Hand-over after the visit: pneumatic rotary actuator with adapter plate

The customer builds bench-top assembly and packing machines and hires many of them out. The machines turn small parts over and swing light grippers. They get moved, bumped and reset by people who did not build them. He wants about 5,000 actuators a year, each supplied with a plate for his machine frame.

**Motion**
- Swing 180 degrees, +4/0, stop to stop.
- 1.7 N m at 5 bar and 3.5 N m at 10 bar.
- Down to 0.04 s per 90 degrees.
- Stops take 0.02 J; heavier loads get his own shock absorbers.
- Shaft carries 30 N radially (a 3 kg payload) and 25 N axially at its end, as separate cases.

**Air and surroundings**
- Filtered, unlubricated air. Must start at 1.5 bar, work to 10 and survive 15.
- 5 to 60 °C indoors, two shifts, no greasing in service.

**What it meets**
- Output shaft 8 g7, 22 mm beyond the mounting face, with a flat 12 mm long and 1 mm deep.
- Mounting face: 16 h9 pilot, 2 mm high; M5 fixings on a 42 mm square, two tapped and two through.
- Side fixing: two M5 screws 29 mm apart, 4.5 mm behind that face.
- M5 air ports.
- Machine frame: four M4 screws on 68 x 34 mm. The fitter needs at least 2 mm of sideways adjustment each way, and a 24 mm coupling must pass.
- He fits his own 24 V reed switches for both end positions. They must be settable from outside with one screwdriver.

**Limits**
- With plate and shaft: 95 mm wide, 60 mm high, 115 mm long, 550 g.
- Works cost about €45.

We turn, mill, grind and assemble in house. Our suppliers cover castings, sheet metal, plastic and rubber moulding, extrusions, forgings, powder metal, heat treatment and plating.

---

**Getting 1.7 N m and half a turn out of a 60 mm height**

The torque at 5 bar and the 180 degree swing settle the layout. A rack and pinion would do it: on a 12 mm pinion, 1.7 N m needs 283 N, so a piston of about 27 mm at 5 bar. But it brings cut teeth, two pistons and tooth play at the stops, and €45 will not stretch to that. Two vanes on one shaft double the torque, but two vanes and two stoppers share the circle and cannot swing half a turn. I take a single vane in a round chamber, driven directly, with a fixed stopper between the ports.

With a 12.5 mm hub and a chamber 31 mm long, a 34 mm bore gives (34² − 12.5²)/8 × 31 × 0.5 MPa = 1.94 N m. I estimate seal drag at 0.22 N m, which leaves 1.72. A 33 mm bore gives 1.81 before drag and falls short. At 10 bar the air gives 3.87 N m and the drag is about 0.33, leaving 3.54. At 1.5 bar the air gives 0.58 N m against a breakaway drag of about 0.28, so the vane's seals must be thin lips that the air presses on, not thick blocks under squeeze.

A quarter turn sweeps 6.1 cm³. In 0.04 s, through a 1.8 mm port passage, that is about 60 m/s, which is quick but reasonable for air.

**A housing that can be turned**

If the stopper were part of the housing, the bore could not be turned. So the stopper is a separate piece on a 5 mm hardened pin, and the housing is two turned halves that meet in the middle of the chamber. Each half has its bore and bearing seat on one axis.

Zinc die castings are tempting on cost. The two halves hold about 68 cm³, which is 185 g in aluminium and about 450 g in zinc; with a steel plate and shaft, zinc breaks the 550 g limit. I use 6061-T6; anodising isn't in the model yet. The front half starts as a slug of extruded 52 mm square, because it carries the mounting face, the side holes and both ports. The rear half is turned from round bar. With both air tubes in the front block, the rear comes apart without touching them.

The halves seat metal to metal on one flat face with a film of anaerobic sealant. Only about 2 mm lies between bore and screw holes, so there is no room for an O-ring. At 15 bar the bore pushes the halves apart with 908 mm² × 1.5 MPa = 1.36 kN, or 454 N for each of three M4 screws, which reach 9 mm into the front half. A rim on a 48.4 mm spigot centres the halves, and the stopper pin clocks them.

The vane's seals have to cross that joint. Each bore mouth has a 15 degree lead-in 0.3 mm deep, and the seals carry a ridge that fills the resulting vee.

**The side load on the shaft**

The bearings carry far more from the air than from the payload. At mid-swing with 10 bar on one side, the pressure acts from the stopper's seal on the hub to the vane's tip: (6.25 + 17) × 31 × 1 MPa = 720 N, or 360 N on each bearing. The 30 N at the shaft end sits 26.5 mm ahead of the front bearing, with 44 mm between bearings, and adds 48 N there. A 688 (8 x 16 x 5) has a static rating of roughly 600 N, so 408 N is acceptable at rest. A thin 8 x 12 bearing is not.

Shaft and blade are one 42CrMo4 forging, so no joint carries the torque. At 10 bar the 4 mm blade sees about 32 MPa at the hub. At the output flat, a 7 mm circle still fits inside the section: 16 × 3500/(π × 7³) = 52 MPa. Both are low for tempered steel.

The bearings go in from the chamber side. A stainless back-up ring closes each bore flush with the end wall and holds the shaft's 10.5 x 1.5 O-ring. Its collar lands on a ledge, so the bearing's width does not set the step that the vane's lips cross. Retaining compound seals the ring's outside.

**Stopping at 180 degrees**

The vane is 6 mm thick over its rubber, and the stop faces lie 2.98 mm from the axis, so the two touches are 179.8 degrees apart, and the rubber's give under air carries the swing past 180. The rubber, moulded and bonded onto the forging, is lip seal, hub sleeve and bumper in one, which saves separate seals and their assembly.

The stopper is moulded acetal. A full-length column carries a nitrile seal frame; two shorter wings take the vane. Air passes over the wing ends, where there are 3.5 mm to each end wall. At 10 bar the vane presses a wing with about 3.87 N m / 9.65 mm = 400 N. Each wing is cored from both ends, down to a 2.5 mm web in the middle, where the vane lands first. If the load stalls in mid-swing, the air pushes the stopper sideways with 10.75 × 31 × 1 MPa = 333 N, and the pin, loaded at mid-length, takes that in bending: 333 × 31/4 = 2,580 N mm, or about 210 MPa, low for steel of 60 HRC.

**End positions that a hirer can set**

A moulded lever on the rear shaft flat carries a 3 x 6 magnet. Around it sits an ABS main cover with a 24 mm neck. Main cover and end cover form a T-slot between them; in one piece that slot would need side cores, but split at the slot each cover comes from a plain two-plate mould. Two switch blocks slide round the slot, and each clamps with one M2.5 screw into a sintered nut behind the lips. Whether the moulds pay at 5,000 sets a year is not costed. The unit itself has no wiring.

**Meeting the machine frame**

The plate is zinc-plated mild steel, 82 x 52 x 7, flush with the block. Two M5 x 22 screws come from behind through the block and engage 5 mm of thread. Four slots, 9.5 x 4.5, let the M4 screws shift 2.75 mm each way. At the inner end of that shift a 7 mm head still clears the block by 1.75 mm. The 38 x 27 opening passes the coupling.

**Assembly and service**

Bearings go in first, then the back-up rings with greased O-rings. The stopper, with its seal and pin, is laid on the greased hub from the side, and both enter the front half together, so no seal is pushed along another. The rear half follows onto the sealant, then the three screws, then a test of swing, starting pressure and leakage. Lever, main cover, switch mounts, end cover, label and plate complete it.

With the covers, switch mounts and lever off, three screws open the chamber for new seals; the vane's rubber is renewed together with its shaft. The back-up rings are bonded in, so worn bearings mean a new unit; whether that suits his hire fleet is still to be asked.

**Check against the brief**

- Torque: 1.72 N m at 5 bar and 3.54 at 10. Not shown: about 1% over, with drag estimated; to be tested, and the chamber lengthened if it falls short.
- Swing: I estimate 180.9 degrees at 1.5 bar and 182.8 at 10 bar, as the rubber gives, and up to 0.4 more at 60 °C. Stop faces held to ±0.05 mm add or take 0.6. The range is 180.3 to 183.8 on paper, at the price of a more closely moulded stopper. With the faces 3 mm from the axis and held to ±0.07 mm, the worst corner would reach 184.2 and miss by 0.2 degree; setting both 0.02 mm toward the vane takes off 2 × 0.02/9.65 rad = 0.24 degree. The rubber's give is a guess and its moulded thickness is not in this sum, though 0.1 mm more or less across the vane shifts the swing by 0.1/9.65 rad = 0.6 degree. That makes 179.7 to 184.4, a miss at both ends, so the bumpers must be ground to thickness or the stops made adjustable, which the model doesn't have yet; the swing is to be measured at 1.5 bar, and at 10 bar and 60 °C, before the faces are fixed.
- Speed, 0.02 J at the stops, and two shifts without greasing: to be tested. At 0.04 s per 90 degrees, with the end speed twice the mean, 0.02 J allows only 0.06 kg cm² of load; at 0.3 s it allows 3.6.
- Starting at 1.5 bar: about 0.3 N m to spare by estimate; to be tested.
- 15 bar: the screws carry it, at 454 N each against 5.1 kN proof load for M4 in class 8.8. With the vane held in mid-swing each bearing would see 23.25 × 31 × 1.5 / 2 = 540 N of its roughly 600, and the front one 588 with the payload, a thin margin that calls for larger bearings if the races dent; that and the tightness of the joint, which relies on its sealant, are to be tested.
- Shaft loads: 30 N radial met at rest, at 408 N of roughly 600 on the front bearing; its life is to be worked out from the customer's swings per shift. 25 N axial met, through a shaft shoulder onto a bearing that takes a quarter of its static rating that way, 150 N.
- Temperature: the seals are nitrile; behaviour at 5 and 60 °C to be tested.
- Shaft, pilot, fixings and ports: met, with 7.980 to 7.995 mm (8 g7), 22 mm out, flat 12 x 1 mm; pilot 15.957 to 16 mm (16 h9), 2 mm high; M5 on 42 mm square and 29 mm apart at the side; M5 ports.
- Frame adjustment: met, 2.75 mm each way for 2 asked. Coupling: met, 27 mm opening for 24.
- Switch setting: met, one screw each; switching points to be tested with his switches.
- Size: met, 82 x 52 x 100.5 mm in 95 x 60 x 115.
- Mass: met by estimate, about 460 g of 550.
- Cost: €45 not shown; supplier prices, moulds and shop time must be added up before release. The single vane, the bonded seal, the moulded stopper and the two-plate covers serve it.

Nothing holds the load when the air is off, and a gripper that drops can catch the hands of whoever resets the machine. So the instructions with each unit require a guard on the machine that stays shut until the gripper lies at the lowest point of its swing or is pinned from outside. The customer has yet to say whether his machines can have one; until then this hazard stays open.

design.py (build123d, millimetres) builds the pieces and their assembly, and ends with product, the parts list, where each made piece names the folder of its shop programs. Its other words: bodies: what moves as one, the first standing still; joins: how the copies of a body hold; joints: a tree, each at 0 in the pose drawn; holds_by: the pair that keeps a setting, or hand, or load; stops: copies that meet at the end of a range; cables: drawn only; order: each copy with the way it comes from, and how far; show: about six seconds of the product at work; stands: false if it is held, hung or bolted down; mounted: what a wall, door or bench holds; in_place: wound, tied or threaded where it sits; yearly: how many are made in a year; spec: the ratings, loads, sizes and flows of such a product; drives: what moves each axis; tools: tool points with their payload; tolerances: datums, sizes and fits that matter, by piece.

FILE: design.py
"""Single-vane pneumatic rotary actuator, size 30, 180 degrees, with its switch unit and an adapter plate.

Pieces on the shaft's axis are drawn with z along it, rearward, and y toward the ports.
Depths count from the mounting face; the rotor and the stopper are drawn about the middle of the chamber.
"""

import math

from build123d import *


# Holes: thread, pitch, tap drill, clearance, chamfer at the mouth
M5, M5_PITCH, M5_CORE, M5_CLEAR, M5_MOUTH = 5, 0.8, 4.2, 5.5, 5.6
M4, M4_PITCH, M4_CORE, M4_CLEAR, M4_MOUTH = 4, 0.7, 3.3, 4.5, 4.2
M3, M3_PITCH, M3_CORE, M3_CLEAR, M3_MOUTH = 3, 0.5, 2.5, 3.4, 3.4
M25, M25_PITCH, M25_CORE, M25_CLEAR = 2.5, 0.45, 2.05, 2.9
DRILL_ANGLE = 118
LEAD_IN = 0.3
DRAFT = 1
MOULD_PLAY, MOULD_PAIR_PLAY = 0.2, 0.3  # a moulding on a machined face, and on another moulding

# Front body
BLOCK, BLOCK_CORNERS, BLOCK_L = 52, 69, 17.5
BLOCK_CHAMFER = BLOCK - BLOCK_CORNERS / math.sqrt(2)
BODY_D, BODY_L = 50, 47.5
PILOT_D, PILOT_L = 15.98, 2  # 16 h9
SHAFT_HOLE_D = 8.8
MOUNT_PITCH = 42
THROUGH_CORNERS = [(s * MOUNT_PITCH / 2, s * MOUNT_PITCH / 2) for s in (1, -1)]
TAPPED_CORNERS = [(-x, y) for x, y in THROUGH_CORNERS]
SPOT_FACE_D, SPOT_FACE_L = 9, 0.5  # seats the plate screws, so that they engage one diameter
SIDE_PITCH, SIDE_Z = 29, 4.5
PORT_PITCH, PORT_Z = 13, 12  # ports M5 x 0.8
PORT_THREAD, PORT_DEPTH, ORIFICE_D, ORIFICE_DEPTH = 6, 7.5, 1.8, 12.5

# The rear body's rim centres on the front body's spigot and stops short of its shoulder, which leaves the seam.
SPLIT = 26.5  # the joint face, in the middle of the chamber
SPIGOT_D, SPIGOT_L, SPIGOT_PLAY, SEAM_GAP = 48.4, 1.3, 0.04, 0.1

# Chamber and bearing seats, alike in both bodies
BORE_D, CHAMBER_L, CORNER_R = 34, 31, 2
MOUTH_ANGLE = 15  # leads the seals into each half of the bore; a ridge on each seal fills the two lead-ins
MOUTH_L = LEAD_IN / math.tan(math.radians(MOUTH_ANGLE))
BEARING_BORE, BEARING_D, BEARING_W = 8, 16, 5  # 688
SEAT_D, SEAT_L = 15.99, 9  # 16 M7; the bearing lies between the seat's floor and the back-up ring
BEARING_INNER_D, BEARING_SHIELD_D = 10.6, 11
BEARING_Z = SEAT_L - BEARING_W
RELIEF_D, RELIEF_L = 13, 0.2  # clears the inner ring
RING_BORE, RING_PRESS, RING_GAP = 10.7, 0.04, 0.05  # back-up ring: clear of the shaft once pressed in, tight in the seat, and short of the bearing
RING_D, RING_L = SEAT_D + RING_PRESS, BEARING_Z - RING_GAP
COLLAR_D, COLLAR_L = 17.8, 1  # the ring's collar lands on a flat ledge, which alone sets it flush with the end wall within 0.06
COLLAR_PRESS, COLLAR_LEAD_IN = 0.02, 0.2  # the lead-in is on the collar, since one at the mouth would let air pass under the lips
O_RING_BORE, O_RING_CORD = 10.5, 1.5
GLAND_D, GLAND_W, GLAND_Z = 13.1, 2, 0.7  # squeezes the cord by 13%
PIN_D, PIN_L, PIN_Y = 5, 40, 12.2  # ISO 8734, hardened
PIN_HOLE_D, PIN_HOLE_FRONT, PIN_HOLE_REAR = 5.03, 5.7, 4.5  # the pin lies shut in between two reamed holes, with room for its longest length
PIN_FLOAT = PIN_HOLE_FRONT + CHAMBER_L + PIN_HOLE_REAR - PIN_L

# Rear body
BOLT_CIRCLE = 43
SCREW_ANGLES = (90, 210, 330)
TAB_ANGLES = (30, 150, 270)
NOTCH_W, NOTCH_L = 9.6, 5
NOTCH_Z = BODY_L - NOTCH_L
BODY_THREAD, BODY_DRILL, COVER_THREAD = 10.5, 13, 7
BOSS_D, BOSS_L = 19.7, 4.5  # centres the main cover

# Vane shaft and its moulded seal
SHAFT_D, SHAFT_FRONT, SHAFT_REAR = 7.98, 22, 13  # 8 g7 once plated
SHAFT_CHAMFER, CENTRE_D, CENTRE_ANGLE = 0.5, 2.4, 60
FLAT, FLAT_FRONT, FLAT_REAR = 3, 12, 8
LAND_D, END_FLOAT = O_RING_BORE, 0.1  # the O-rings run on these ground lands
ABUTMENT_D, RAMP_ANGLE = 9.7, 20  # a 688 asks for a shoulder of 9.6; the ramp up to the land starts inside the seated O-ring's bore of 10.1
RAMP_L = (LAND_D - ABUTMENT_D) / 2 / math.tan(math.radians(RAMP_ANGLE))
UNDERCUT_W, UNDERCUT_DEPTH = 1.3, 0.15  # for the grinding wheel's corner
HUB_D, VANE_T = 12.5, 6  # over the rubber, whose moulded sleeve is the stopper seal's track
CORE_D, BLADE_T, BLADE_ROOT_R = 10, 4, 2.5  # the steel under the rubber, as forged
RUBBER, SQUEEZE = 2.5, 0.25  # from the blade's edge to the wall, and how far each seal stands into its wall as moulded
BLADE_L, BLADE_TIP = CHAMBER_L - 2 * RUBBER, BORE_D / 2 - RUBBER
# Each side of the vane has a thin lip that bends, with a groove behind it where the air presses it to the wall.
# Sections are (from the vane's middle, beyond the wall); the waist between the lips runs clear and holds grease.
LIP_BACK = [(1.3, -0.25), (2.5, SQUEEZE), (2.75, SQUEEZE), (VANE_T / 2, 0)]
LIP_UNDERSIDE = [(BLADE_T / 2, -0.9), (VANE_T / 2, -0.55)]
BUMPER_EDGE = -1.7  # the groove's other wall
BEAD_W, BEAD_H = 0.3, 0.7  # the crest on each end of the hub
FRONT_END, REAR_END = -SHAFT_FRONT - SPLIT, BODY_L + SHAFT_REAR - SPLIT
LAND_END = CHAMBER_L / 2 + BEARING_Z - END_FLOAT / 2
SWING = 180  # the rubber first touches 0.12 degree short of each end; under air the stopper's play and the bumper's give take it into the band of 180 +4/0
STOPS = (0, SWING)

# Stopper and its seal
STOPPER_W, STOPPER_R, STOPPER_DRAFT = 25, BORE_D / 2 - 0.05, 0.7
HUB_GAP, VEE_X = 0.4, 6.8
STOP_Y = VANE_T / 2 - 0.02  # the stop faces stand a little toward the vane, which keeps the longest swing under 184 degrees
COLUMN_W, COLUMN_SHOULDER = 10.5, 9.3
WING_L = 24  # the air passes over the ends of the wings
POCKET = [(5.5, 7), (7.5, 5), (10.4, 5), (10.4, 10.6), (5.5, 14)]  # cores out each wing
POCKET_R, GROOVE_R = 1, 0.3
WEB = 2.5  # between the two pockets of a wing, where the vane strikes first; it takes the blow to the bore
SEAL_W, SEAL_GROOVE_W, SEAL_DEPTH, EYE_D = 2.6, 3, 1.3, 8  # the seal fills four fifths of its groove
CROWN_W, CROWN_H = 0.5, 0.7  # the seal's narrow flat crown, between two sloping flanks
STOPPER_L = CHAMBER_L - 2 * SEAL_DEPTH
PIN_PLAY = 0.1

# Main cover and end cover
WALL, RIB, RIB_H, BLEND, TRACK_BLEND = 2, 1.2, 2.5, 0.5, 0.25
FLANGE_END, COVER_SEAT = 53, 49.5
TAB_W = 8.6
NECK_D, NECK_BORE = 24, 20
TRACK_Z, TRACK_GAP, TRACK_L, TRACK_R = 72, 3.6, 8, 10.2  # the T-slot between the covers, inside
COVER_END, RIM_D, RIM_EDGE = 78.5, 25, 0.5
POST_D, POST_END, POST_HOLE_D = 8, 74.4, 2.4
SLEEVE_D, END_HOLE_D, END_BORE_D, END_SEAT = 12, 3.2, 7, 75.8

# Magnet lever
LEVER_HUB_D, LEVER_LUG_W, LEVER_LUG_X, LEVER_LUG_R = 12.4, 6, 9.2, 1
MAGNET_D, MAGNET_L, MAGNET_X, LOBE_D = 3, 6, -6.7, 5.4
LEVER_Z = BODY_L + SHAFT_REAR - FLAT_REAR
SET_SCREW_L = 6

# Switch mounts: z points away from the shaft, y rearward, the origin on the axis under the clamp screw
MOUNT_ANGLES = (3, 183)  # set by hand
MOUNT_W, MOUNT_TOP, MOUNT_UNDER, MOUNT_TIP = 10, 19.3, 14.6, 16.4
MOUNT_FRONT, MOUNT_REAR, MOUNT_STEP = -13, 4.5, 0.6
FOOT_W, FOOT_L = 7.8, 7.6
FORK_L, FORK_TIP = TRACK_GAP - MOULD_PAIR_PLAY, 8.6  # straddles the holding block
CLAMP_BORE_D, CLAMP_SEAT = 5.4, 15  # depth
SWITCH_Y, SWITCH_HOLE_D = -10, 2.1  # for the switch's forked foot
MOUNT_POCKET, MOUNT_POCKET_Y, MOUNT_POCKET_DEPTH = (6, 3), -6.2, 2.6
NUT_W, NUT_L, NUT_UNDER = 5, 7.5, 7  # holding block

# Adapter plate
PLATE_L, PLATE_H, PLATE_T, PLATE_EDGE = 82, BLOCK, 7, 1
OPENING_L, OPENING_W = 38, 27
SLOT_L, SLOT_W, SLOT_PITCH = 9.5, 4.5, (68, 34)  # for M4 screws
PLATE_LEAD_IN, PLATE_SINK_D = 0.5, 14

# Label, blank
LABEL_Z, LABEL_W, LABEL_ARC, LABEL_T = 27, 9.5, 76, 0.1

# Screws: head diameter, head height, key or recess
CAP_M5, CAP_M4, PAN_M3, PAN_M25, PAN_ST29 = (8.5, 5, 4), (7, 4, 3), (5.6, 2.4, 3), (5, 2.1, 2.6), (5.5, 2.4, 3)
BODY_SCREW_L, PLATE_SCREW_L, COVER_SCREW_L, CLAMP_SCREW_L = 25, 22, 12, 8
END_SCREW_D, END_SCREW_L = 2.9, 9.5

UP = (Align.CENTER, Align.CENTER, Align.MIN)
DOWN = (Align.CENTER, Align.CENTER, Align.MAX)


def polar(r, angle):
    return r * math.cos(math.radians(angle)), r * math.sin(math.radians(angle))


def drill_point(d):
    return d / 2 / math.tan(math.radians(DRILL_ANGLE / 2))


def drafted(length, draft=DRAFT):
    return length * math.tan(math.radians(draft))


def half_section(points, rounds=()):
    """A section to revolve about z, from (r, z) corners; rounds are (r, z, radius)."""
    with BuildSketch(Plane.XZ) as section:
        with BuildLine():
            Polyline(*points, close=True)
        make_face()
        for r, z, radius in rounds:
            fillet(section.vertices().sort_by_distance((r, z, 0))[0], radius)
    return section.sketch


def bored(d, depth, mouth, core=None, core_depth=None):
    """The room of a chamfered hole that runs down from z = 0; with core, the tap drill goes on below the thread."""
    points = [(0, 0), (mouth / 2, 0), (d / 2, (d - mouth) / 2), (d / 2, -depth)]
    if core:
        points += [(core / 2, -depth), (core / 2, -core_depth), (0, -core_depth - drill_point(core))]
    else:
        points += [(0, -depth)]
    with BuildPart() as room:
        revolve(half_section(points), Axis.Z)
    return room.part


def cored(d, low, parting, high, draft=DRAFT):
    """The room of a hole along z that two core pins form; it has the diameter d where they meet."""
    with BuildPart() as room:
        revolve(half_section([(0, low), (d / 2 + drafted(parting - low, draft), low), (d / 2, parting), (d / 2 + drafted(high - parting, draft), high), (0, high)]), Axis.Z)
    return room.part


def chamber_profile(way):
    """(r, z) of half the chamber and its bearing seat, from the joint face inward; way is -1 in front, 1 behind."""
    wall = SPLIT + way * CHAMBER_L / 2
    ledge, floor = wall + way * COLLAR_L, wall + way * SEAT_L
    return [(BORE_D / 2 + LEAD_IN, SPLIT), (BORE_D / 2, SPLIT + way * MOUTH_L), (BORE_D / 2, wall), (COLLAR_D / 2, wall), (COLLAR_D / 2, ledge),
            (SEAT_D / 2 + LEAD_IN, ledge), (SEAT_D / 2, ledge + way * LEAD_IN), (SEAT_D / 2, floor),
            (RELIEF_D / 2, floor), (RELIEF_D / 2, floor + way * RELIEF_L), (SHAFT_HOLE_D / 2, floor + way * RELIEF_L)]


def seal_outline(plane, beyond, inner=0):
    """A seal's outline on a plane beside the axis: it follows the end walls, the bore and its lead-ins, and stands beyond them by so much."""
    tip, half = math.sqrt((BORE_D / 2 + beyond) ** 2 - plane.origin.length**2), CHAMBER_L / 2 + beyond
    with BuildSketch(plane) as outline:
        Polygon((inner, -half), (tip, -half), (tip, -MOUTH_L), (tip + LEAD_IN, 0), (tip, MOUTH_L), (tip, half), (inner, half), align=None)
        fillet([outline.vertices().sort_by_distance((tip, way * half, 0))[0] for way in (1, -1)], CORNER_R + beyond)
    return outline.sketch


def block_outline():
    """The extruded section of the front body."""
    a, b = BLOCK / 2, BLOCK / 2 - BLOCK_CHAMFER
    return [(a, -b), (a, b), (b, a), (-b, a), (-a, b), (-a, -b), (-b, -a), (b, -a)]


def notch_sketch(z, width, angles, reach=BODY_D):
    """Round-bottomed notches that open outward from the bolt circle."""
    with BuildSketch(Plane.XY.offset(z)) as notches:
        for angle in angles:
            with Locations(Rot(0, 0, angle) * Pos(BOLT_CIRCLE / 2 + reach / 4, 0)):
                SlotCenterToCenter(reach / 2, width)
    return notches.sketch


def make_front_body():
    shoulder = SPLIT - SPIGOT_L
    inside = [(0, SPLIT), *chamber_profile(-1), (SHAFT_HOLE_D / 2, -PILOT_L), (0, -PILOT_L)]
    wall = SPLIT - CHAMBER_L / 2
    screw_hole = bored(M4, BODY_THREAD, M4_MOUTH, M4_CORE, BODY_DRILL)
    port = bored(M5, PORT_THREAD, M5_MOUTH, M5_CORE, PORT_DEPTH)
    side_hole = bored(M5_CLEAR, BLOCK, M5_CLEAR + 2 * LEAD_IN)
    pin_hole = bored(PIN_HOLE_D, PIN_HOLE_FRONT, PIN_D + 2 * LEAD_IN)
    corner_holes = bored(M5_CLEAR, BLOCK_L, M5_CLEAR + 2 * LEAD_IN), bored(M5, BLOCK_L, M5_MOUTH)
    with BuildPart() as body:
        with BuildSketch():
            Polygon(*block_outline(), align=None)
        extrude(amount=BLOCK_L)
        chamfer(body.edges().group_by(Axis.Z)[0], LEAD_IN)
        with Locations((0, 0, BLOCK_L)):
            Cylinder(BODY_D / 2, shoulder - BLOCK_L, align=UP)
        chamfer(body.edges().group_by(Axis.Z)[-1], LEAD_IN / 2)
        with Locations((0, 0, shoulder)):
            Cylinder((SPIGOT_D - SPIGOT_PLAY) / 2, SPIGOT_L, align=UP)
        chamfer(body.edges().group_by(Axis.Z)[-1], LEAD_IN)
        Cylinder(PILOT_D / 2, PILOT_L, align=DOWN)
        chamfer(body.edges().group_by(Axis.Z)[0], LEAD_IN)
        revolve(half_section(inside, [(BORE_D / 2, wall, CORNER_R)]), Axis.Z, mode=Mode.SUBTRACT)
        with Locations(*[(*polar(BOLT_CIRCLE / 2, a), SPLIT) for a in SCREW_ANGLES]):
            add(screw_hole, mode=Mode.SUBTRACT)
        with Locations((0, PIN_Y, wall)):
            add(pin_hole, mode=Mode.SUBTRACT)
        for corners, hole in zip((THROUGH_CORNERS, TAPPED_CORNERS), corner_holes):
            with Locations(*[Pos(x, y) * Rot(180, 0, 0) for x, y in corners]):
                add(hole, mode=Mode.SUBTRACT)
        with Locations(*[(x, y, BLOCK_L) for x, y in THROUGH_CORNERS]):
            Cylinder(SPOT_FACE_D / 2, SPOT_FACE_L, align=DOWN, mode=Mode.SUBTRACT)
        with Locations(*[Pos(s * SIDE_PITCH / 2, BLOCK / 2, SIDE_Z) * Rot(-90, 0, 0) for s in (1, -1)]):
            add(side_hole, mode=Mode.SUBTRACT)
        with Locations(*[Pos(s * PORT_PITCH / 2, BLOCK / 2, PORT_Z) * Rot(-90, 0, 0) for s in (1, -1)]):
            add(port, mode=Mode.SUBTRACT)
            Cylinder(ORIFICE_D / 2, ORIFICE_DEPTH, align=DOWN, mode=Mode.SUBTRACT)
    return body.part


def rear_body_rim():
    """(r, z) from the inner edge of the rim down to the joint face."""
    r, face, edge = SPIGOT_D / 2, SPLIT - SPIGOT_L + SEAM_GAP, LEAD_IN / 2
    return [(r + edge, face), (r, face + edge), (r, SPLIT)]


def rear_body_outside():
    """(r, z) from the outer edge of the rim round to the end of the boss."""
    face, end = SPLIT - SPIGOT_L + SEAM_GAP, BODY_L + BOSS_L
    r, edge = BODY_D / 2, LEAD_IN / 2
    return [(r - edge, face), (r, face + edge), (r, BODY_L - edge), (r - edge, BODY_L), (BOSS_D / 2, BODY_L), (BOSS_D / 2, end - LEAD_IN), (BOSS_D / 2 - LEAD_IN, end)]


def make_rear_body():
    wall = SPLIT + CHAMBER_L / 2
    section = [*rear_body_rim(), *chamber_profile(1), (SHAFT_HOLE_D / 2, BODY_L + BOSS_L), *rear_body_outside()[::-1]]
    screw_hole = bored(M4_CLEAR, NOTCH_Z - SPLIT, M4_CLEAR + LEAD_IN)
    cover_hole = bored(M3, COVER_THREAD, M3_MOUTH, M3_CORE, NOTCH_Z - SPLIT)
    pin_hole = bored(PIN_HOLE_D, PIN_HOLE_REAR, PIN_D + 2 * LEAD_IN)
    with BuildPart() as body:
        revolve(half_section(section, [(BORE_D / 2, wall, CORNER_R)]), Axis.Z)
        extrude(notch_sketch(NOTCH_Z, NOTCH_W, SCREW_ANGLES + TAB_ANGLES), amount=NOTCH_L, mode=Mode.SUBTRACT)
        for angles, hole in ((SCREW_ANGLES, screw_hole), (TAB_ANGLES, cover_hole)):
            with Locations(*[(*polar(BOLT_CIRCLE / 2, a), NOTCH_Z) for a in angles]):
                add(hole, mode=Mode.SUBTRACT)
        with Locations(Pos(0, PIN_Y, wall) * Rot(180, 0, 0)):
            add(pin_hole, mode=Mode.SUBTRACT)
    return body.part


def shaft_end_profile(end):
    """(r, z) of one end of the shaft, from its centre hole over journal, undercut, shoulder, ramp and land to the blade."""
    way, r = math.copysign(1, end), SHAFT_D / 2
    centre = CENTRE_D / 2 / math.tan(math.radians(CENTRE_ANGLE / 2))
    shoulder, journal = way * LAND_END, way * (LAND_END + UNDERCUT_W)
    return [(0, end - way * centre), (CENTRE_D / 2, end), (r - SHAFT_CHAMFER, end), (r, end - way * SHAFT_CHAMFER), (r, journal),
            (r - UNDERCUT_DEPTH, journal), (r - UNDERCUT_DEPTH, shoulder), (ABUTMENT_D / 2, shoulder), (LAND_D / 2, shoulder - way * RAMP_L),
            (LAND_D / 2, way * BLADE_L / 2)]


def make_vane_shaft():
    with BuildPart() as shaft:
        with BuildSketch() as vane:
            Rectangle(BLADE_TIP, BLADE_T, align=(Align.MIN, Align.CENTER))
            Circle(CORE_D / 2)
            fillet([v for v in vane.vertices() if abs(abs(v.Y) - BLADE_T / 2) < 0.01 and v.X < CORE_D / 2], BLADE_ROOT_R)
        extrude(amount=BLADE_L / 2, both=True)
        for end in (FRONT_END, REAR_END):
            revolve(half_section([*shaft_end_profile(end), (0, math.copysign(BLADE_L / 2, end))]), Axis.Z)
        for z, length in ((FRONT_END, FLAT_FRONT), (REAR_END - FLAT_REAR, FLAT_REAR)):
            with Locations((FLAT, 0, z)):
                Box(SHAFT_D, SHAFT_D, length, align=(Align.MIN, Align.CENTER, Align.MIN), mode=Mode.SUBTRACT)
    return shaft.part


def vane_jacket():
    """The outside of the rubber, as moulded: two lips round the blade, a bumper on each side of it, and a sleeve over the hub with a bead at each end."""
    half, r = CHAMBER_L / 2 + SQUEEZE, HUB_D / 2
    backs = [seal_outline(Plane.XZ.offset(way * y), beyond) for way in (-1, 1) for y, beyond in LIP_BACK[::way]]
    undersides = [[seal_outline(Plane.XZ.offset(way * y), beyond) for y, beyond in LIP_UNDERSIDE] for way in (-1, 1)]
    bumper = seal_outline(Plane.XZ, BUMPER_EDGE)
    dishes = [half_section([(0, way * half), (r - BEAD_W, way * half), (LAND_D / 2, way * (half - BEAD_H)), (0, way * (half - BEAD_H))]) for way in (-1, 1)]
    with BuildPart() as jacket:
        loft(backs, ruled=True)
        for underside in undersides:
            loft(underside, ruled=True, mode=Mode.SUBTRACT)
        extrude(bumper, amount=VANE_T / 2, both=True)
        Cylinder(r, 2 * half)
        for dish in dishes:
            revolve(dish, Axis.Z, mode=Mode.SUBTRACT)
    return jacket.part


def make_vane_seal():
    jacket, steel = vane_jacket(), make_vane_shaft()
    with BuildPart() as seal:
        add(jacket)
        add(steel, mode=Mode.SUBTRACT)
    return seal.part


def make_stopper():
    half, crest = STOPPER_W / 2, HUB_D / 2 + HUB_GAP
    stop = STOP_Y
    side, vee = math.sqrt(STOPPER_R**2 - half**2), VEE_X - (crest - stop)
    roof = COLUMN_W / 2 - (COLUMN_SHOULDER - crest)
    pin_hole = cored(PIN_D + PIN_PLAY, -STOPPER_L / 2, 0, STOPPER_L / 2, STOPPER_DRAFT)
    with BuildPart() as pockets:
        with BuildSketch(Plane.XY.offset(WEB / 2)) as floor:
            Polygon(*POCKET, align=None)
            fillet(floor.vertices(), POCKET_R)
        extrude(amount=(WING_L - WEB) / 2, taper=-DRAFT)
        fillet(pockets.edges().group_by(Axis.Z)[0], BLEND)
        mirror(about=Plane.YZ)
        mirror(about=Plane.XY)
    with BuildPart() as airways:
        with BuildSketch(Plane.XY.offset(WING_L / 2)):
            Polygon((roof, 0), (roof, crest), (COLUMN_W / 2, COLUMN_SHOULDER), (COLUMN_W / 2, BORE_D), (BORE_D, BORE_D), (BORE_D, 0), align=None)
        extrude(amount=STOPPER_L / 2, dir=(0, 0, 1))
        mirror(about=Plane.YZ)
        mirror(about=Plane.XY)
    with BuildPart() as stopper:
        with BuildSketch():
            with BuildLine():
                Polyline((-half, side), (-half, stop), (-VEE_X, stop), (-vee, crest), (vee, crest), (VEE_X, stop), (half, stop), (half, side))
                ThreePointArc((half, side), (0, STOPPER_R), (-half, side))
            make_face()
        extrude(amount=STOPPER_L / 2, both=True, taper=STOPPER_DRAFT)
        # the wings are shorter than the column
        add(airways.part, mode=Mode.SUBTRACT)
        add(pockets.part, mode=Mode.SUBTRACT)
        # grooves for the seal, toward the hub and toward the bore
        with BuildSketch():
            with Locations((0, HUB_D / 2), (0, BORE_D / 2)):
                RectangleRounded(SEAL_GROOVE_W, 2 * SEAL_DEPTH, GROOVE_R)
        extrude(amount=STOPPER_L / 2, both=True, taper=-STOPPER_DRAFT, mode=Mode.SUBTRACT)
        # the pin bears in the waist of its hole
        with Locations((0, PIN_Y)):
            add(pin_hole, mode=Mode.SUBTRACT)
    return stopper.part


def make_stopper_seal():
    """A frame that bears on hub, bore and end walls, with an eye round each end of the pin; drawn as moulded, and alike at both ends."""
    low, high, half = HUB_D / 2 + SEAL_DEPTH, BORE_D / 2 - SEAL_DEPTH, CHAMBER_L / 2 + SQUEEZE
    flank = [(CROWN_W / 2, SQUEEZE), (SEAL_W / 2, SQUEEZE - CROWN_H)]
    outlines = [seal_outline(Plane.YZ.offset(way * x), beyond, HUB_D / 2 - beyond) for way in (-1, 1) for x, beyond in flank[::way]]
    with BuildPart() as seal:
        loft(outlines, ruled=True)
        # the window follows the draft of the stopper's grooves
        with BuildSketch():
            with Locations((0, (low + high) / 2)):
                Rectangle(EYE_D, high - low)
        extrude(amount=STOPPER_L / 2, both=True, taper=STOPPER_DRAFT, mode=Mode.SUBTRACT)
        for way in (1, -1):
            with BuildSketch(Plane.XY.offset(way * STOPPER_L / 2)):
                with Locations((0, PIN_Y)):
                    Circle(EYE_D / 2)
                with Locations((0, high)):
                    Rectangle(EYE_D, EYE_D, align=(Align.CENTER, Align.MIN), mode=Mode.SUBTRACT)
            extrude(amount=way * (SEAL_DEPTH + SQUEEZE))
        with Locations((0, PIN_Y)):
            Cylinder(PIN_D / 2, 2 * half, mode=Mode.SUBTRACT)
    return seal.part


def backup_ring_outside():
    """(r, z) from the rim that faces the bearing, over the press seat, to the collar's edge in the end wall."""
    r, collar = RING_D / 2, (COLLAR_D + COLLAR_PRESS) / 2
    return [(r - LEAD_IN, RING_L), (r, RING_L - LEAD_IN), (r, COLLAR_L), (collar - COLLAR_LEAD_IN, COLLAR_L), (collar, COLLAR_L - COLLAR_LEAD_IN), (collar, 0)]


def make_backup_ring():
    """z = 0 is flush with the chamber's end wall; the collar stops it there, and the far rim keeps the bearing's outer ring in."""
    bore, back = RING_BORE / 2, RING_L - RELIEF_L
    section = [(bore + LEAD_IN, 0), *backup_ring_outside()[::-1],
               (RELIEF_D / 2, RING_L), (RELIEF_D / 2, back), (bore, back), (bore, GLAND_Z + GLAND_W), (GLAND_D / 2, GLAND_Z + GLAND_W),
               (GLAND_D / 2, GLAND_Z), (bore, GLAND_Z), (bore, LEAD_IN)]
    with BuildPart() as ring:
        revolve(half_section(section), Axis.Z)
    return ring.part


def make_main_cover():
    r, under = BODY_D / 2, FLANGE_END - WALL
    lip, floor = TRACK_Z - TRACK_GAP / 2, TRACK_Z - TRACK_L / 2
    root, top = NECK_D / 2 + drafted(floor - FLANGE_END), floor - WALL
    section = [(r, BODY_L), (r - drafted(FLANGE_END - BODY_L), FLANGE_END), (root, FLANGE_END), (NECK_D / 2, floor), (NECK_D / 2, lip),
               (TRACK_R + LEAD_IN, lip), (TRACK_R, lip - LEAD_IN), (TRACK_R, floor),
               (POST_D / 2, floor), (POST_D / 2 - drafted(POST_END - floor), POST_END - LEAD_IN), (POST_D / 2 - LEAD_IN, POST_END),
               (POST_HOLE_D / 2 + LEAD_IN, POST_END), (POST_HOLE_D / 2, POST_END - LEAD_IN), (POST_HOLE_D / 2 - drafted(POST_END - top), top),
               (NECK_BORE / 2 - drafted(top - BODY_L), top), (NECK_BORE / 2, BODY_L + LEAD_IN), (NECK_BORE / 2 + LEAD_IN, BODY_L),
               (NECK_D / 2, BODY_L), (NECK_D / 2 + drafted(under - BODY_L), under), (r - WALL - drafted(under - BODY_L), under), (r - WALL, BODY_L)]
    rounds = [(r, FLANGE_END, RIM_EDGE), (root, FLANGE_END, BLEND), (NECK_BORE / 2, top, BLEND), (NECK_D / 2, under, BLEND), (r - WALL, under, BLEND),
              (POST_D / 2, floor, BLEND), (TRACK_R, floor, TRACK_BLEND)]
    screw_hole = cored(M3_CLEAR, NOTCH_Z, BODY_L, COVER_SEAT)
    with BuildPart() as tabs:
        extrude(notch_sketch(BODY_L, TAB_W, TAB_ANGLES), amount=-NOTCH_L, taper=DRAFT)
        with Locations((0, 0, NOTCH_Z)):
            Cone(r - drafted(NOTCH_L), r, NOTCH_L, align=UP, mode=Mode.INTERSECT)
    with BuildPart() as pockets:
        extrude(notch_sketch(BODY_L, NOTCH_W + 2 * RIB, TAB_ANGLES), amount=under - BODY_L, taper=-DRAFT)
        Cylinder(r - WALL / 2, under, align=UP, mode=Mode.INTERSECT)
    with BuildPart() as cover:
        revolve(half_section(section, rounds), Axis.Z)
        add([pockets.part, tabs.part])
        with BuildSketch(Plane.XY.offset(under - RIB_H)):
            for angle in SCREW_ANGLES:
                with Locations(Rot(0, 0, angle) * Pos((r + NECK_BORE / 2) / 2, 0)):
                    Rectangle(r - NECK_BORE / 2 - WALL, RIB)
        extrude(amount=RIB_H)
        extrude(notch_sketch(COVER_SEAT, NOTCH_W, TAB_ANGLES), amount=FLANGE_END - COVER_SEAT, taper=-DRAFT, mode=Mode.SUBTRACT)
        with Locations(*[polar(BOLT_CIRCLE / 2, a) for a in TAB_ANGLES]):
            add(screw_hole, mode=Mode.SUBTRACT)
    return cover.part


def make_end_cover():
    lip, floor, foot = TRACK_Z + TRACK_GAP / 2, TRACK_Z + TRACK_L / 2, TRACK_Z - TRACK_L / 2 + MOULD_PAIR_PLAY
    socket, lean = (POST_D + MOULD_PAIR_PLAY) / 2, drafted(floor - foot)
    section = [(RIM_D / 2, floor), (RIM_D / 2, COVER_END), (END_BORE_D / 2, COVER_END), (END_BORE_D / 2, END_SEAT), (END_HOLE_D / 2, END_SEAT),
               (END_HOLE_D / 2, POST_END), (socket - drafted(POST_END - foot), POST_END), (socket, foot + LEAD_IN), (socket + LEAD_IN, foot),
               (SLEEVE_D / 2 - lean, foot), (SLEEVE_D / 2, floor), (TRACK_R, floor), (TRACK_R, lip + LEAD_IN), (TRACK_R + LEAD_IN, lip),
               (NECK_D / 2, lip), (NECK_D / 2, floor)]
    rounds = [(RIM_D / 2, COVER_END, RIM_EDGE), (SLEEVE_D / 2, floor, BLEND), (END_BORE_D / 2, END_SEAT, BLEND), (TRACK_R, floor, TRACK_BLEND),
              (socket, POST_END, TRACK_BLEND)]
    with BuildPart() as cover:
        revolve(half_section(section, rounds), Axis.Z)
    return cover.part


def make_magnet_lever(tapped=True):
    """z = 0 lies on the shoulder of the shaft's rear flat."""
    with BuildPart() as lever:
        with BuildSketch():
            Circle(LEVER_HUB_D / 2)
            RectangleRounded(LEVER_LUG_X, LEVER_LUG_W, LEVER_LUG_R, align=(Align.MIN, Align.CENTER))
            with Locations((MAGNET_X / 2, 0)):
                SlotCenterToCenter(-MAGNET_X, LOBE_D)
        extrude(amount=FLAT_REAR, taper=DRAFT)
        with BuildSketch():
            Circle((SHAFT_D + MOULD_PLAY) / 2)
            with Locations((FLAT + MOULD_PLAY / 2, 0)):
                Rectangle(SHAFT_D, SHAFT_D, align=(Align.MIN, Align.CENTER), mode=Mode.SUBTRACT)
        extrude(amount=FLAT_REAR, mode=Mode.SUBTRACT)
        chamfer(lever.faces().sort_by(Axis.Z)[0].inner_wires()[0].edges(), LEAD_IN)
        with Locations((MAGNET_X, 0, FLAT_REAR)):
            Cylinder((MAGNET_D + MOULD_PLAY) / 2, MAGNET_L, align=DOWN, mode=Mode.SUBTRACT)
        if tapped:
            with Locations(Pos(0, 0, FLAT_REAR / 2) * Rot(0, 90, 0)):
                Cylinder(M3 / 2, LEVER_LUG_X, align=UP, mode=Mode.SUBTRACT)
    return lever.part


def holding_block_section():
    """The holding block seen along the shaft; its back has the radius of the covers' lips."""
    with BuildSketch(Plane.XZ) as section:
        with Locations((0, NUT_UNDER)):
            Rectangle(NUT_W, TRACK_R, align=(Align.CENTER, Align.MIN))
        Circle(TRACK_R, mode=Mode.INTERSECT)
        fillet(section.vertices(), LEAD_IN)
    return section.sketch


def make_holding_block():
    with BuildPart() as block:
        extrude(holding_block_section(), amount=NUT_L / 2, both=True)
        Cylinder(M25 / 2, TRACK_R, align=UP, mode=Mode.SUBTRACT)
    return block.part


def make_switch_block():
    with BuildPart() as block:
        with BuildSketch(Plane.XY.offset(MOUNT_UNDER)):
            with Locations((0, (MOUNT_FRONT + MOUNT_REAR) / 2)):
                RectangleRounded(MOUNT_W, MOUNT_REAR - MOUNT_FRONT, RIM_EDGE)
        extrude(amount=MOUNT_TOP - MOUNT_UNDER, taper=DRAFT)
        # the rear end thins toward its tip
        with BuildSketch(Plane.YZ):
            Polygon((0, MOUNT_UNDER), (MOUNT_REAR, MOUNT_UNDER), (MOUNT_REAR, MOUNT_TIP), align=None)
        extrude(amount=MOUNT_W, both=True, mode=Mode.SUBTRACT)
        # and has a step in each side
        with Locations(*[(s * MOUNT_W / 2, 0, MOUNT_TIP) for s in (1, -1)]):
            Box(2 * MOUNT_STEP, MOUNT_W, MOUNT_TIP, align=(Align.CENTER, Align.MIN, Align.MAX), mode=Mode.SUBTRACT)
        # the foot saddles the lips of both covers
        with BuildSketch(Plane.XY.offset(MOUNT_TIP)):
            RectangleRounded(FOOT_W, FOOT_L, RIM_EDGE)
        head = block.part
        foot = extrude(amount=TRACK_R - MOUNT_TIP, taper=DRAFT)
        fillet(new_edges(head, foot, combined=block.part), BLEND)
        Cylinder(NECK_D / 2, 2 * FOOT_L, rotation=(90, 0, 0), mode=Mode.SUBTRACT)
        with BuildSketch(Plane.XY.offset(NECK_D / 2)):
            Rectangle(FOOT_W - 2 * drafted(MOUNT_TIP - NECK_D / 2), FORK_L)
            Rectangle(NUT_W + MOULD_PAIR_PLAY, FOOT_L, mode=Mode.SUBTRACT)
        extrude(amount=FORK_TIP - NECK_D / 2, taper=DRAFT)
        chamfer(block.edges().group_by(Axis.Z)[0].sort_by_distance((0, 0, FORK_TIP)).filter_by(Axis.Y)[:2], LEAD_IN)
        with BuildSketch(Plane.XY.offset(MOUNT_UNDER)):
            with Locations((0, MOUNT_POCKET_Y)):
                RectangleRounded(*MOUNT_POCKET, RIM_EDGE)
        extrude(amount=MOUNT_POCKET_DEPTH, taper=DRAFT, mode=Mode.SUBTRACT)
        fillet(block.edges(Select.LAST).group_by(Axis.Z)[-1], LEAD_IN)
        with Locations((0, 0, MOUNT_TOP)):
            CounterBoreHole(M25_CLEAR / 2, CLAMP_BORE_D / 2, MOUNT_TOP - CLAMP_SEAT)
        with Locations((0, SWITCH_Y, MOUNT_TOP)):
            Hole(SWITCH_HOLE_D / 2)
    return block.part


def make_adapter_plate():
    """z = 0 lies on the actuator's mounting face."""
    with BuildPart() as plate:
        with BuildSketch() as outline:
            Rectangle(PLATE_L, PLATE_H)
            chamfer(outline.vertices(), PLATE_EDGE)
        extrude(amount=-PLATE_T)
        chamfer(plate.edges().filter_by(Axis.Z, reverse=True), PLATE_EDGE)
        with BuildSketch():
            with GridLocations(*SLOT_PITCH, 2, 2):
                SlotOverall(SLOT_L, SLOT_W)
            with Locations(*TAPPED_CORNERS):
                Circle(M5_CLEAR / 2)
        extrude(amount=-PLATE_T, mode=Mode.SUBTRACT)
        chamfer(plate.edges(Select.LAST).filter_by(Axis.Z, reverse=True), PLATE_LEAD_IN)
        with BuildSketch():
            SlotOverall(OPENING_L, OPENING_W)
            with Locations(*THROUGH_CORNERS):
                Circle(M5 / 2)
        extrude(amount=-PLATE_T, mode=Mode.SUBTRACT)
        chamfer(plate.edges(Select.LAST).filter_by(Axis.Z, reverse=True), LEAD_IN)
        # these countersinks break through the plate's edge
        with Locations(*TAPPED_CORNERS):
            CounterSinkHole(M5_CLEAR / 2, PLATE_SINK_D / 2, counter_sink_angle=90)
    return plate.part


def make_label():
    r = BODY_D / 2
    with BuildPart() as label:
        with BuildSketch(Plane.XZ.rotated((0, 0, 90 - LABEL_ARC / 2))):
            with Locations((r, LABEL_Z)):
                Rectangle(LABEL_T, LABEL_W, align=Align.MIN)
        revolve(axis=Axis.Z, revolution_arc=LABEL_ARC)
    return label.part


# Bought parts: bearings without their balls and shields, screws without their threads


def make_bearing_ring(inner_d, outer_d):
    with BuildPart() as ring:
        Cylinder(outer_d / 2, BEARING_W, align=UP)
        Cylinder(inner_d / 2, BEARING_W, align=UP, mode=Mode.SUBTRACT)
        if outer_d == BEARING_D:
            chamfer(ring.edges().filter_by(GeomType.CIRCLE).group_by(SortBy.RADIUS)[-1], LEAD_IN)
    return ring.part


def make_bearing_outer():
    return make_bearing_ring(BEARING_SHIELD_D, BEARING_D)


def make_bearing_inner():
    return make_bearing_ring(BEARING_BORE, BEARING_INNER_D)


def make_o_ring():
    with BuildPart() as ring:
        Torus((O_RING_BORE + O_RING_CORD) / 2, O_RING_CORD / 2)
    return ring.part


def make_rod(d, length, edge):
    with BuildPart() as rod:
        Cylinder(d / 2, length, align=UP)
        chamfer(rod.edges().filter_by(GeomType.CIRCLE), edge)
    return rod.part


def make_stopper_pin():
    return make_rod(PIN_D, PIN_L, PIN_D / 10)


def make_magnet():
    return make_rod(MAGNET_D, MAGNET_L, LEAD_IN / 2)


def make_cap_screw(d, length, head):
    head_d, head_h, key = head
    with BuildPart() as screw:
        Cylinder(head_d / 2, head_h, align=UP)
        chamfer(screw.edges().group_by(Axis.Z)[-1], head_h / 10)
        Cylinder(d / 2, length, align=DOWN)
        chamfer(screw.edges().group_by(Axis.Z)[0], d / 8)
        with BuildSketch(Plane.XY.offset(head_h)):
            RegularPolygon(key / 2, 6, major_radius=False)
        extrude(amount=-head_h / 2, mode=Mode.SUBTRACT)
    return screw.part


def make_pan_screw(d, length, head, point=None):
    head_d, head_h, recess = head
    tip = [(d / 2, point - length), (d / 10, -length)] if point else [(d / 2, d / 8 - length), (3 * d / 8, -length)]
    with BuildPart() as screw:
        revolve(half_section([(0, head_h), (head_d / 2, head_h), (head_d / 2, 0), (d / 2, 0), *tip, (0, -length)], [(head_d / 2, head_h, head_h / 2)]), Axis.Z)
        with BuildSketch(Plane.XY.offset(head_h)):
            Rectangle(recess, d / 4)
            Rectangle(d / 4, recess)
        extrude(amount=-head_h / 2, mode=Mode.SUBTRACT)
    return screw.part


def make_body_screw():
    return make_cap_screw(M4, BODY_SCREW_L, CAP_M4)


def make_plate_screw():
    return make_cap_screw(M5, PLATE_SCREW_L, CAP_M5)


def make_cover_screw():
    return make_pan_screw(M3, COVER_SCREW_L, PAN_M3)


def make_clamp_screw():
    return make_pan_screw(M25, CLAMP_SCREW_L, PAN_M25)


def make_end_screw():
    return make_pan_screw(END_SCREW_D, END_SCREW_L, PAN_ST29, point=0.8 * END_SCREW_D)


def make_set_screw():
    with BuildPart() as screw:
        Cylinder(M3 / 2, SET_SCREW_L, align=DOWN)
        chamfer(screw.edges().group_by(Axis.Z)[0], M3 / 8)
        with BuildSketch():
            RegularPolygon(M3 / 4, 6, major_radius=False)
        extrude(amount=-SET_SCREW_L * 0.4, mode=Mode.SUBTRACT)
    return screw.part


AXIS_HEIGHT = BLOCK / 2
UNIT = Plane(origin=(0, 0, AXIS_HEIGHT), x_dir=(-1, 0, 0), z_dir=(0, 1, 0)).location
MIDDLE = UNIT * Pos(0, 0, SPLIT)
END_WALLS = [MIDDLE * Rot(turn, 0, 0) * Pos(0, 0, CHAMBER_L / 2) for turn in (180, 0)]
LEVER = UNIT * Pos(0, 0, LEVER_Z)
MOUNTS = [UNIT * Plane(origin=(0, 0, TRACK_Z), x_dir=(*polar(1, a + 90), 0), z_dir=(*polar(1, a), 0)).location for a in MOUNT_ANGLES]


def on_bolt_circle(angles, z):
    return [UNIT * Pos(*polar(BOLT_CIRCLE / 2, a), z) for a in angles]

if __name__ == "__main__":
    outer, inner, backup_ring, o_ring = make_bearing_outer(), make_bearing_inner(), make_backup_ring(), make_o_ring()
    body_screw, cover_screw, plate_screw, clamp_screw = make_body_screw(), make_cover_screw(), make_plate_screw(), make_clamp_screw()
    holding_block, switch_block = make_holding_block(), make_switch_block()
    assembly = Compound(children=[
        UNIT * make_front_body(),  # Front body-1
        UNIT * make_rear_body(),  # Rear body-1
        *[wall * Pos(0, 0, BEARING_Z) * outer for wall in END_WALLS],  # Bearing outer ring
        *[wall * Pos(0, 0, BEARING_Z) * inner for wall in END_WALLS],  # Bearing inner ring
        *[wall * backup_ring for wall in END_WALLS],  # Backup ring
        *[wall * Pos(0, 0, GLAND_Z + GLAND_W / 2) * o_ring for wall in END_WALLS],  # Shaft seal
        MIDDLE * make_vane_shaft(),  # Vane shaft-1
        MIDDLE * make_vane_seal(),  # Vane seal-1
        MIDDLE * make_stopper(),  # Stopper-1
        MIDDLE * make_stopper_seal(),  # Stopper seal-1
        MIDDLE * Pos(0, PIN_Y, PIN_FLOAT / 2 - PIN_HOLE_FRONT - CHAMBER_L / 2) * make_stopper_pin(),  # Stopper pin-1
        *[place * body_screw for place in on_bolt_circle(SCREW_ANGLES, NOTCH_Z)],  # Body screw
        LEVER * make_magnet_lever(),  # Magnet lever-1
        LEVER * Pos(MAGNET_X, 0, FLAT_REAR - MAGNET_L) * make_magnet(),  # Magnet-1
        LEVER * Pos(FLAT + SET_SCREW_L, 0, FLAT_REAR / 2) * Rot(0, 90, 0) * make_set_screw(),  # Set screw-1
        UNIT * make_main_cover(),  # Main cover-1
        *[place * cover_screw for place in on_bolt_circle(TAB_ANGLES, COVER_SEAT)],  # Cover screw
        UNIT * make_end_cover(),  # End cover-1
        UNIT * Pos(0, 0, END_SEAT) * make_end_screw(),  # End screw-1
        *[place * holding_block for place in MOUNTS],  # Holding block
        *[place * switch_block for place in MOUNTS],  # Switch block
        *[place * Pos(0, 0, CLAMP_SEAT) * clamp_screw for place in MOUNTS],  # Clamp screw
        UNIT * make_label(),  # Label-1
        UNIT * make_adapter_plate(),  # Adapter plate-1
        *[UNIT * Pos(x, y, BLOCK_L - SPOT_FACE_L) * plate_screw for x, y in THROUGH_CORNERS],  # Plate screw
    ])

# The air is unlubricated, so the unit is greased for life as it is put together.
GREASE = "lithium soap grease on mineral oil, NLGI 2, for nitrile seals"
SEALANT = "anaerobic flange sealant"
RING_SEALANT = "anaerobic retaining compound for stainless steel and aluminium"

# Drive: pressure on the vane's area at its mean radius, less the drag of the greased seals, in nitrile of 70 Shore A.
# 5 bar gives 1.94 N m, of which the seals take 0.22; 1.5 bar gives 0.58 N m, of which they take 0.28 to break away at twice the friction.
RATED_BAR, PEAK_BAR, PROOF_BAR, GREASED_FRICTION = 5, 10, 15, 0.15
SWEPT_MOMENT = (BORE_D**2 - HUB_D**2) / 8 * CHAMBER_L
SEAL_LOADS = [  # length x radius, N a mm as fitted, and the width on which the air adds to that
    (CHAMBER_L * BORE_D / 2 + (BORE_D**2 - HUB_D**2) / 4, 0.2, 1.05),  # both vane lips together
    (math.pi * (HUB_D - BEAD_W) ** 2, 0.35, 0.45),  # hub beads
    (CHAMBER_L * HUB_D / 2, 1.2, 0.8),  # stopper seal
    (math.pi * LAND_D**2, 0.5, 0.9),  # O-rings
]


def torque(bar, friction=GREASED_FRICTION):
    """N m at the shaft."""
    pressure = bar / 10
    drag = friction * sum(moment * (fitted + pressure * width) for moment, fitted, width in SEAL_LOADS)
    return (pressure * SWEPT_MOMENT - drag) / 1000


RATED_TORQUE, PEAK_TORQUE = (round(torque(bar), 1) for bar in (RATED_BAR, PEAK_BAR))
QUARTER_TURN_SECONDS = 0.04
MOUNT_TRAVEL = 132  # until the two mounts meet; moved together they go all round
REARWARD, FORWARD = [0, 1, 0], [0, -1, 0]
MOUNT_WAYS = [[-x, 0, y] for x, y in (polar(1, a) for a in MOUNT_ANGLES)]
SEAT_LIMITS, PILOT_LIMITS, SHAFT_LIMITS = [-0.008, 0.01], [-0.023, 0.02], [0, 0.015]  # 16 M7, 16 h9 and 8 g7, from the sizes as drawn
DEPTH_LIMIT, STOP_LIMIT = 0.02, 0.05  # plus or minus
BEIGE = "#d8cdb8 plastic"
PORTS = [[s * PORT_PITCH / 2, PORT_Z, BLOCK - 2] for s in (-1, 1)]
CHAMBER_BOTTOM = [0, SPLIT, AXIS_HEIGHT - (BORE_D + HUB_D) / 4]


def copies(name, count):
    return [f"{name}-{k + 1}" for k in range(count)]


def seat_steps(body, k, way):
    """Bearing and sealed back-up ring go into a body from the chamber side."""
    return [{"put": [body]},
            {"put": [f"Bearing outer ring-{k}", f"Bearing inner ring-{k}"], "from": way, "travel": 30},
            {"group": f"gland {k}", "steps": [{"put": [f"Backup ring-{k}"]},
                                              {"put": [f"Shaft seal-{k}"], "from": way, "travel": 5, "apply": [f"{GREASE}: all over the O-ring"]}]},  # folded in
            {"put": [f"@gland {k}"], "from": way, "travel": 25,
             "apply": [f"{RING_SEALANT}: all round the ring's degreased seat and collar, to seal them; wipe the end wall clean"]}]


def body_limits(way, *more):
    """End wall and ledge set the back-up ring flush; the joint face and the seat's floor set the rotor's end float."""
    wall = SPLIT + way * CHAMBER_L / 2
    faces = [(PIN_Y, wall), ((COLLAR_D + SEAT_D) / 4 + LEAD_IN / 2, wall + way * COLLAR_L), (BOLT_CIRCLE / 2, SPLIT), ((SEAT_D + RELIEF_D) / 4, wall + way * SEAT_L)]
    return {"features": [{"at": [SEAT_D / 2, 0, wall + way * SEAT_L / 2], "size": SEAT_LIMITS, "ra": 0.8},
                         {"at": [BORE_D / 2, 0, (SPLIT + wall) / 2], "size": "JS9", "ra": 0.4},
                         *[{"at": [r, 0, z], "place": DEPTH_LIMIT} for r, z in faces], *more]}


product = {
    "name": "Single-vane pneumatic rotary actuator, size 30, 180 degrees, with adapter plate",
    "yearly": 5000,
    "pieces": {
        "Front body": {"folder": "front_body", "material": "aluminium 6061-T6", "finish": "aluminium"},
        "Rear body": {"folder": "rear_body", "material": "aluminium 6061-T6", "finish": "aluminium"},
        "Vane shaft": {"folder": "vane_shaft", "material": "alloy steel 42CrMo4", "finish": "steel"},
        "Vane seal": {"folder": "vane_seal", "material": "rubber NBR", "finish": "black rubber"},
        "Stopper": {"folder": "stopper", "material": "acetal (POM)", "finish": "white plastic"},
        "Stopper seal": {"folder": "stopper_seal", "material": "rubber NBR", "finish": "black rubber"},
        "Backup ring": {"folder": "backup_ring", "material": "stainless steel 303", "finish": "stainless steel"},
        "Main cover": {"folder": "main_cover", "material": "ABS", "finish": BEIGE},
        "End cover": {"folder": "end_cover", "material": "ABS", "finish": BEIGE},
        "Magnet lever": {"folder": "magnet_lever", "material": "PA6", "finish": "black plastic"},
        "Holding block": {"folder": "holding_block", "material": "sintered stainless steel", "finish": "stainless steel"},
        "Switch block": {"folder": "switch_block", "material": "ABS", "finish": BEIGE},
        "Adapter plate": {"folder": "adapter_plate", "material": "mild steel S235", "finish": "zinc steel"},
        "Bearing outer ring": {"bought": "BEARING 688"},
        "Bearing inner ring": {"bought": "BEARING 688"},
        "Shaft seal": {"bought": f"ORING {O_RING_BORE}x{O_RING_CORD}", "material": "rubber NBR"},
        "Stopper pin": {"bought": f"hardened dowel pin {PIN_D} m6 x {PIN_L}, steel, ISO 8734", "material": "hardened steel, 60 HRC", "finish": "ground steel", "grams": 6.1},
        "Magnet": {"bought": f"MAGNET {MAGNET_D}x{MAGNET_L}"},
        "Body screw": {"bought": f"ISO4762 M4x{BODY_SCREW_L}", "finish": "zinc steel"},
        "Plate screw": {"bought": f"ISO4762 M5x{PLATE_SCREW_L}", "finish": "stainless steel"},
        "Cover screw": {"bought": f"ISO7045 M3x{COVER_SCREW_L}", "finish": "stainless steel"},
        "Clamp screw": {"bought": f"ISO7045 M2.5x{CLAMP_SCREW_L}", "finish": "stainless steel"},
        "End screw": {"bought": f"TAPPING {END_SCREW_D}x{END_SCREW_L}", "finish": "stainless steel"},
        "Set screw": {"bought": f"ISO4026 M3x{SET_SCREW_L}", "finish": "stainless steel"},
        "Label": {"bought": "self-adhesive polyester rating label 33 x 9.5, blank", "material": "PET", "finish": "#b2b7b5 plastic", "grams": 0.05},
    },
    "bodies": {
        "housing": ["Front body-1"],
        "rotor": ["Vane shaft-1", "Vane seal-1", *copies("Bearing inner ring", 2), "Magnet lever-1", "Magnet-1", "Set screw-1"],
        **{f"mount {k}": [f"Switch block-{k}", f"Holding block-{k}", f"Clamp screw-{k}"] for k in (1, 2)},
    },
    # Every screw in a metal thread has a locking patch, which is not listed
    "joins": [
        ["Bearing outer ring-1", "Front body-1", "press"],
        ["Bearing outer ring-2", "Rear body-1", "press"],
        ["Backup ring-1", "Front body-1", "press"],
        ["Backup ring-2", "Rear body-1", "press"],
        ["Rear body-1", "Front body-1", "glue"],  # the film of flange sealant; the screws carry the load
        ["Vane seal-1", "Vane shaft-1", "overmould"],
        ["Magnet-1", "Magnet lever-1", "glue"],
        ["Label-1", "Rear body-1", "glue"],
    ],
    "joints": [
        {"name": "swing", "type": "hinge", "on": "housing", "moves": "rotor", "at": [0, 0, AXIS_HEIGHT], "axis": FORWARD, "range": list(STOPS)},
        *[{"name": f"switch setting {k}", "type": "hinge", "on": "housing", "moves": f"mount {k}", "at": [0, TRACK_Z, AXIS_HEIGHT], "axis": FORWARD,
           "range": [-MOUNT_TRAVEL, MOUNT_TRAVEL], "holds_by": [f"Switch block-{k}", "Main cover-1"]} for k in (1, 2)],
    ],
    "stops": [{"joint": "swing", "at": at, "between": ["Vane seal-1", "Stopper-1"]} for at in STOPS],
    "drives": [{"joint": "swing", "by": ["Front body-1", "Vane shaft-1"], "rated": RATED_TORQUE, "peak": PEAK_TORQUE,
                "speed": 90 / QUARTER_TURN_SECONDS, "brake": False}],
    # The payload is the shaft's radial rating of 30 N. The stops take 0.02 J, which limits the load's inertia to 3.6 kg cm2 at 0.3 s a quarter turn
    # and to 0.06 kg cm2 at full speed; more needs the host's shock absorbers.
    "tools": [{"on": "Vane shaft-1", "at": [0, FLAT_FRONT / 2 - SHAFT_FRONT, AXIS_HEIGHT], "payload_kg": 3}],
    # Supply: filtered air from the host's five-port valve, 1.5 to 10 bar, 14 cubic centimetres a stroke. The left port swings the vane
    # from the left stop to the right one, and the right port swings it back; the host's dump valve is the stop. No switch is fitted, so nothing is wired.
    "cables": [],
    "order": [
        *seat_steps("Front body-1", 1, REARWARD),
        # The stopper is laid on the hub from the side and goes in with the rotor, so that no seal is pushed along another.
        {"group": "core", "steps": [
            {"group": "rotor", "steps": [{"put": ["Vane shaft-1"]}, {"put": ["Vane seal-1"], "in_place": "poured"}]},  # pressed and cured on the shaft
            {"put": ["@rotor"], "apply": [f"{GREASE}: on lips, hub, beads and lands, and filling the waist between the lips"]},
            {"group": "stopper", "steps": [{"put": ["Stopper-1"]}, {"put": ["Stopper seal-1"], "in_place": "opened"},  # stretched over it
                                           {"put": ["Stopper pin-1"], "from": REARWARD, "travel": 42}]},
            {"put": ["@stopper"], "from": [0, 0, 1], "travel": 15, "apply": [f"{GREASE}: all round the stopper seal"]}]},
        {"put": ["@core"], "from": REARWARD, "travel": 78, "apply": [f"{GREASE}: on the front body's lead-in, bore and end wall"]},
        {"group": "rear half", "steps": seat_steps("Rear body-1", 2, FORWARD)},
        {"put": ["@rear half"], "from": REARWARD, "travel": 40,
         "apply": [f"{GREASE}: on the rear body's lead-in, bore and end wall", f"{SEALANT}: a thin film stamped on the clean joint face, 0.5 clear of the bore"]},
        {"put": copies("Body screw", 3), "from": REARWARD, "travel": 35},
        {"group": "lever", "steps": [{"put": ["Magnet lever-1"]}, {"put": ["Magnet-1"], "from": REARWARD, "travel": 8}]},
        {"put": ["@lever"], "from": REARWARD, "travel": 10},
        {"put": ["Set screw-1"], "from": [-1, 0, 0], "travel": 8},
        {"put": ["Main cover-1"], "from": REARWARD, "travel": 22},
        {"put": copies("Cover screw", 3), "from": REARWARD, "travel": 18},
        # Each mount is screwed together on the bench, one turn slack, and hung on the main cover's lip, the shaft pointing down.
        # It is tightened once the end cover is on.
        *[step for k, (x, _, z) in enumerate(MOUNT_WAYS, 1) for step in (
            {"group": f"switch mount {k}", "steps": [{"put": [f"Switch block-{k}"]}, {"put": [f"Holding block-{k}"], "from": [-x, 0, -z], "travel": 8},
                                                     {"put": [f"Clamp screw-{k}"], "from": [x, 0, z], "travel": 15}]},
            {"put": [f"@switch mount {k}"], "from": REARWARD, "travel": 20})],
        {"put": ["End cover-1"], "from": REARWARD, "travel": 10},
        {"put": ["End screw-1"], "from": REARWARD, "travel": 14},
        {"put": ["Label-1"], "from": [0, 0, 1], "travel": 10},
        {"put": ["Adapter plate-1"], "from": FORWARD, "travel": 25},
        {"put": copies("Plate screw", 2), "from": REARWARD, "travel": 60},
    ],
    "show": [step for _ in range(2) for to in STOPS[::-1] for step in ({"move": {"swing": to}, "seconds": 0.6}, {"move": {"swing": to}, "seconds": 0.9})],
    "tolerances": {
        "Front body": body_limits(-1, {"at": [PILOT_D / 2, 0, -PILOT_L / 2], "size": PILOT_LIMITS}),
        "Rear body": body_limits(1),
        "Backup ring": {"features": [{"at": [RING_D / 2, 0, RING_L / 2], "size": "h7", "ra": 0.8}, {"at": [(COLLAR_D + RING_D) / 4, 0, COLLAR_L], "place": DEPTH_LIMIT},
                                     {"at": [GLAND_D / 2, 0, GLAND_Z + GLAND_W / 2], "size": "H9"}, {"at": [RING_BORE / 2, 0, GLAND_Z + GLAND_W + LEAD_IN], "size": "H9"}]},
        "Vane shaft": {"datums": [[0, (ABUTMENT_D + SHAFT_D) / 4, -LAND_END], [0, SHAFT_D / 2, -LAND_END - BEARING_W / 2]],
                       "features": [*[{"at": [0, SHAFT_D / 2, way * (LAND_END + BEARING_W / 2)], "size": SHAFT_LIMITS} for way in (-1, 1)],
                                    *[{"at": [0, LAND_D / 2, way * (CHAMBER_L / 2 + GLAND_Z)], "size": "h6", "ra": 0.4} for way in (-1, 1)],
                                    {"at": [0, (ABUTMENT_D + SHAFT_D) / 4, LAND_END], "place": DEPTH_LIMIT}]},
        "Stopper": {"features": [{"at": [way * (VEE_X + STOPPER_W / 2) / 2, STOP_Y + drafted(WEB, STOPPER_DRAFT), WEB], "place": STOP_LIMIT} for way in (-1, 1)]},
    },
    "stands": False,
    "mounted": ["Adapter plate-1"],
    "spec": {
        "grams": 460,
        "size": [PLATE_L, SHAFT_FRONT + COVER_END, BLOCK],
        "mates": [["Front body-1", "M5"], ["Front body-1", f"holes {MOUNT_PITCH}"]],
        "loads": [{"on": "Vane shaft-1", "newtons": 30, "way": [0, 0, -1], "at": [0, -SHAFT_FRONT, AXIS_HEIGHT]},
                  {"on": "Vane shaft-1", "newtons": 25, "way": REARWARD, "at": [0, -SHAFT_FRONT, AXIS_HEIGHT]},
                  {"joint": "swing", "newton_metres": PEAK_TORQUE},
                  {"in": "Front body-1", "bar": PROOF_BAR}, {"in": "Rear body-1", "bar": PROOF_BAR}],
        "work": [{"drive": "swing", "by": "fluid", "out": "swing", "travel": SWING, "newtons": 1000 * RATED_TORQUE, "rated": round(1000 * torque(RATED_BAR, friction=0))}],
        # Each port fills and vents its own side of the vane and has no outlet: out is the bottom of the chamber, which the vane passes
        "flows": [{"of": "air", "bar": PEAK_BAR, "in": port, "out": CHAMBER_BOTTOM, "open": {"swing": filled}, "shut": {"swing": SWING - filled}, "bore": ORIFICE_D}
                  for port, filled in zip(PORTS, STOPS[::-1])],
    },
}
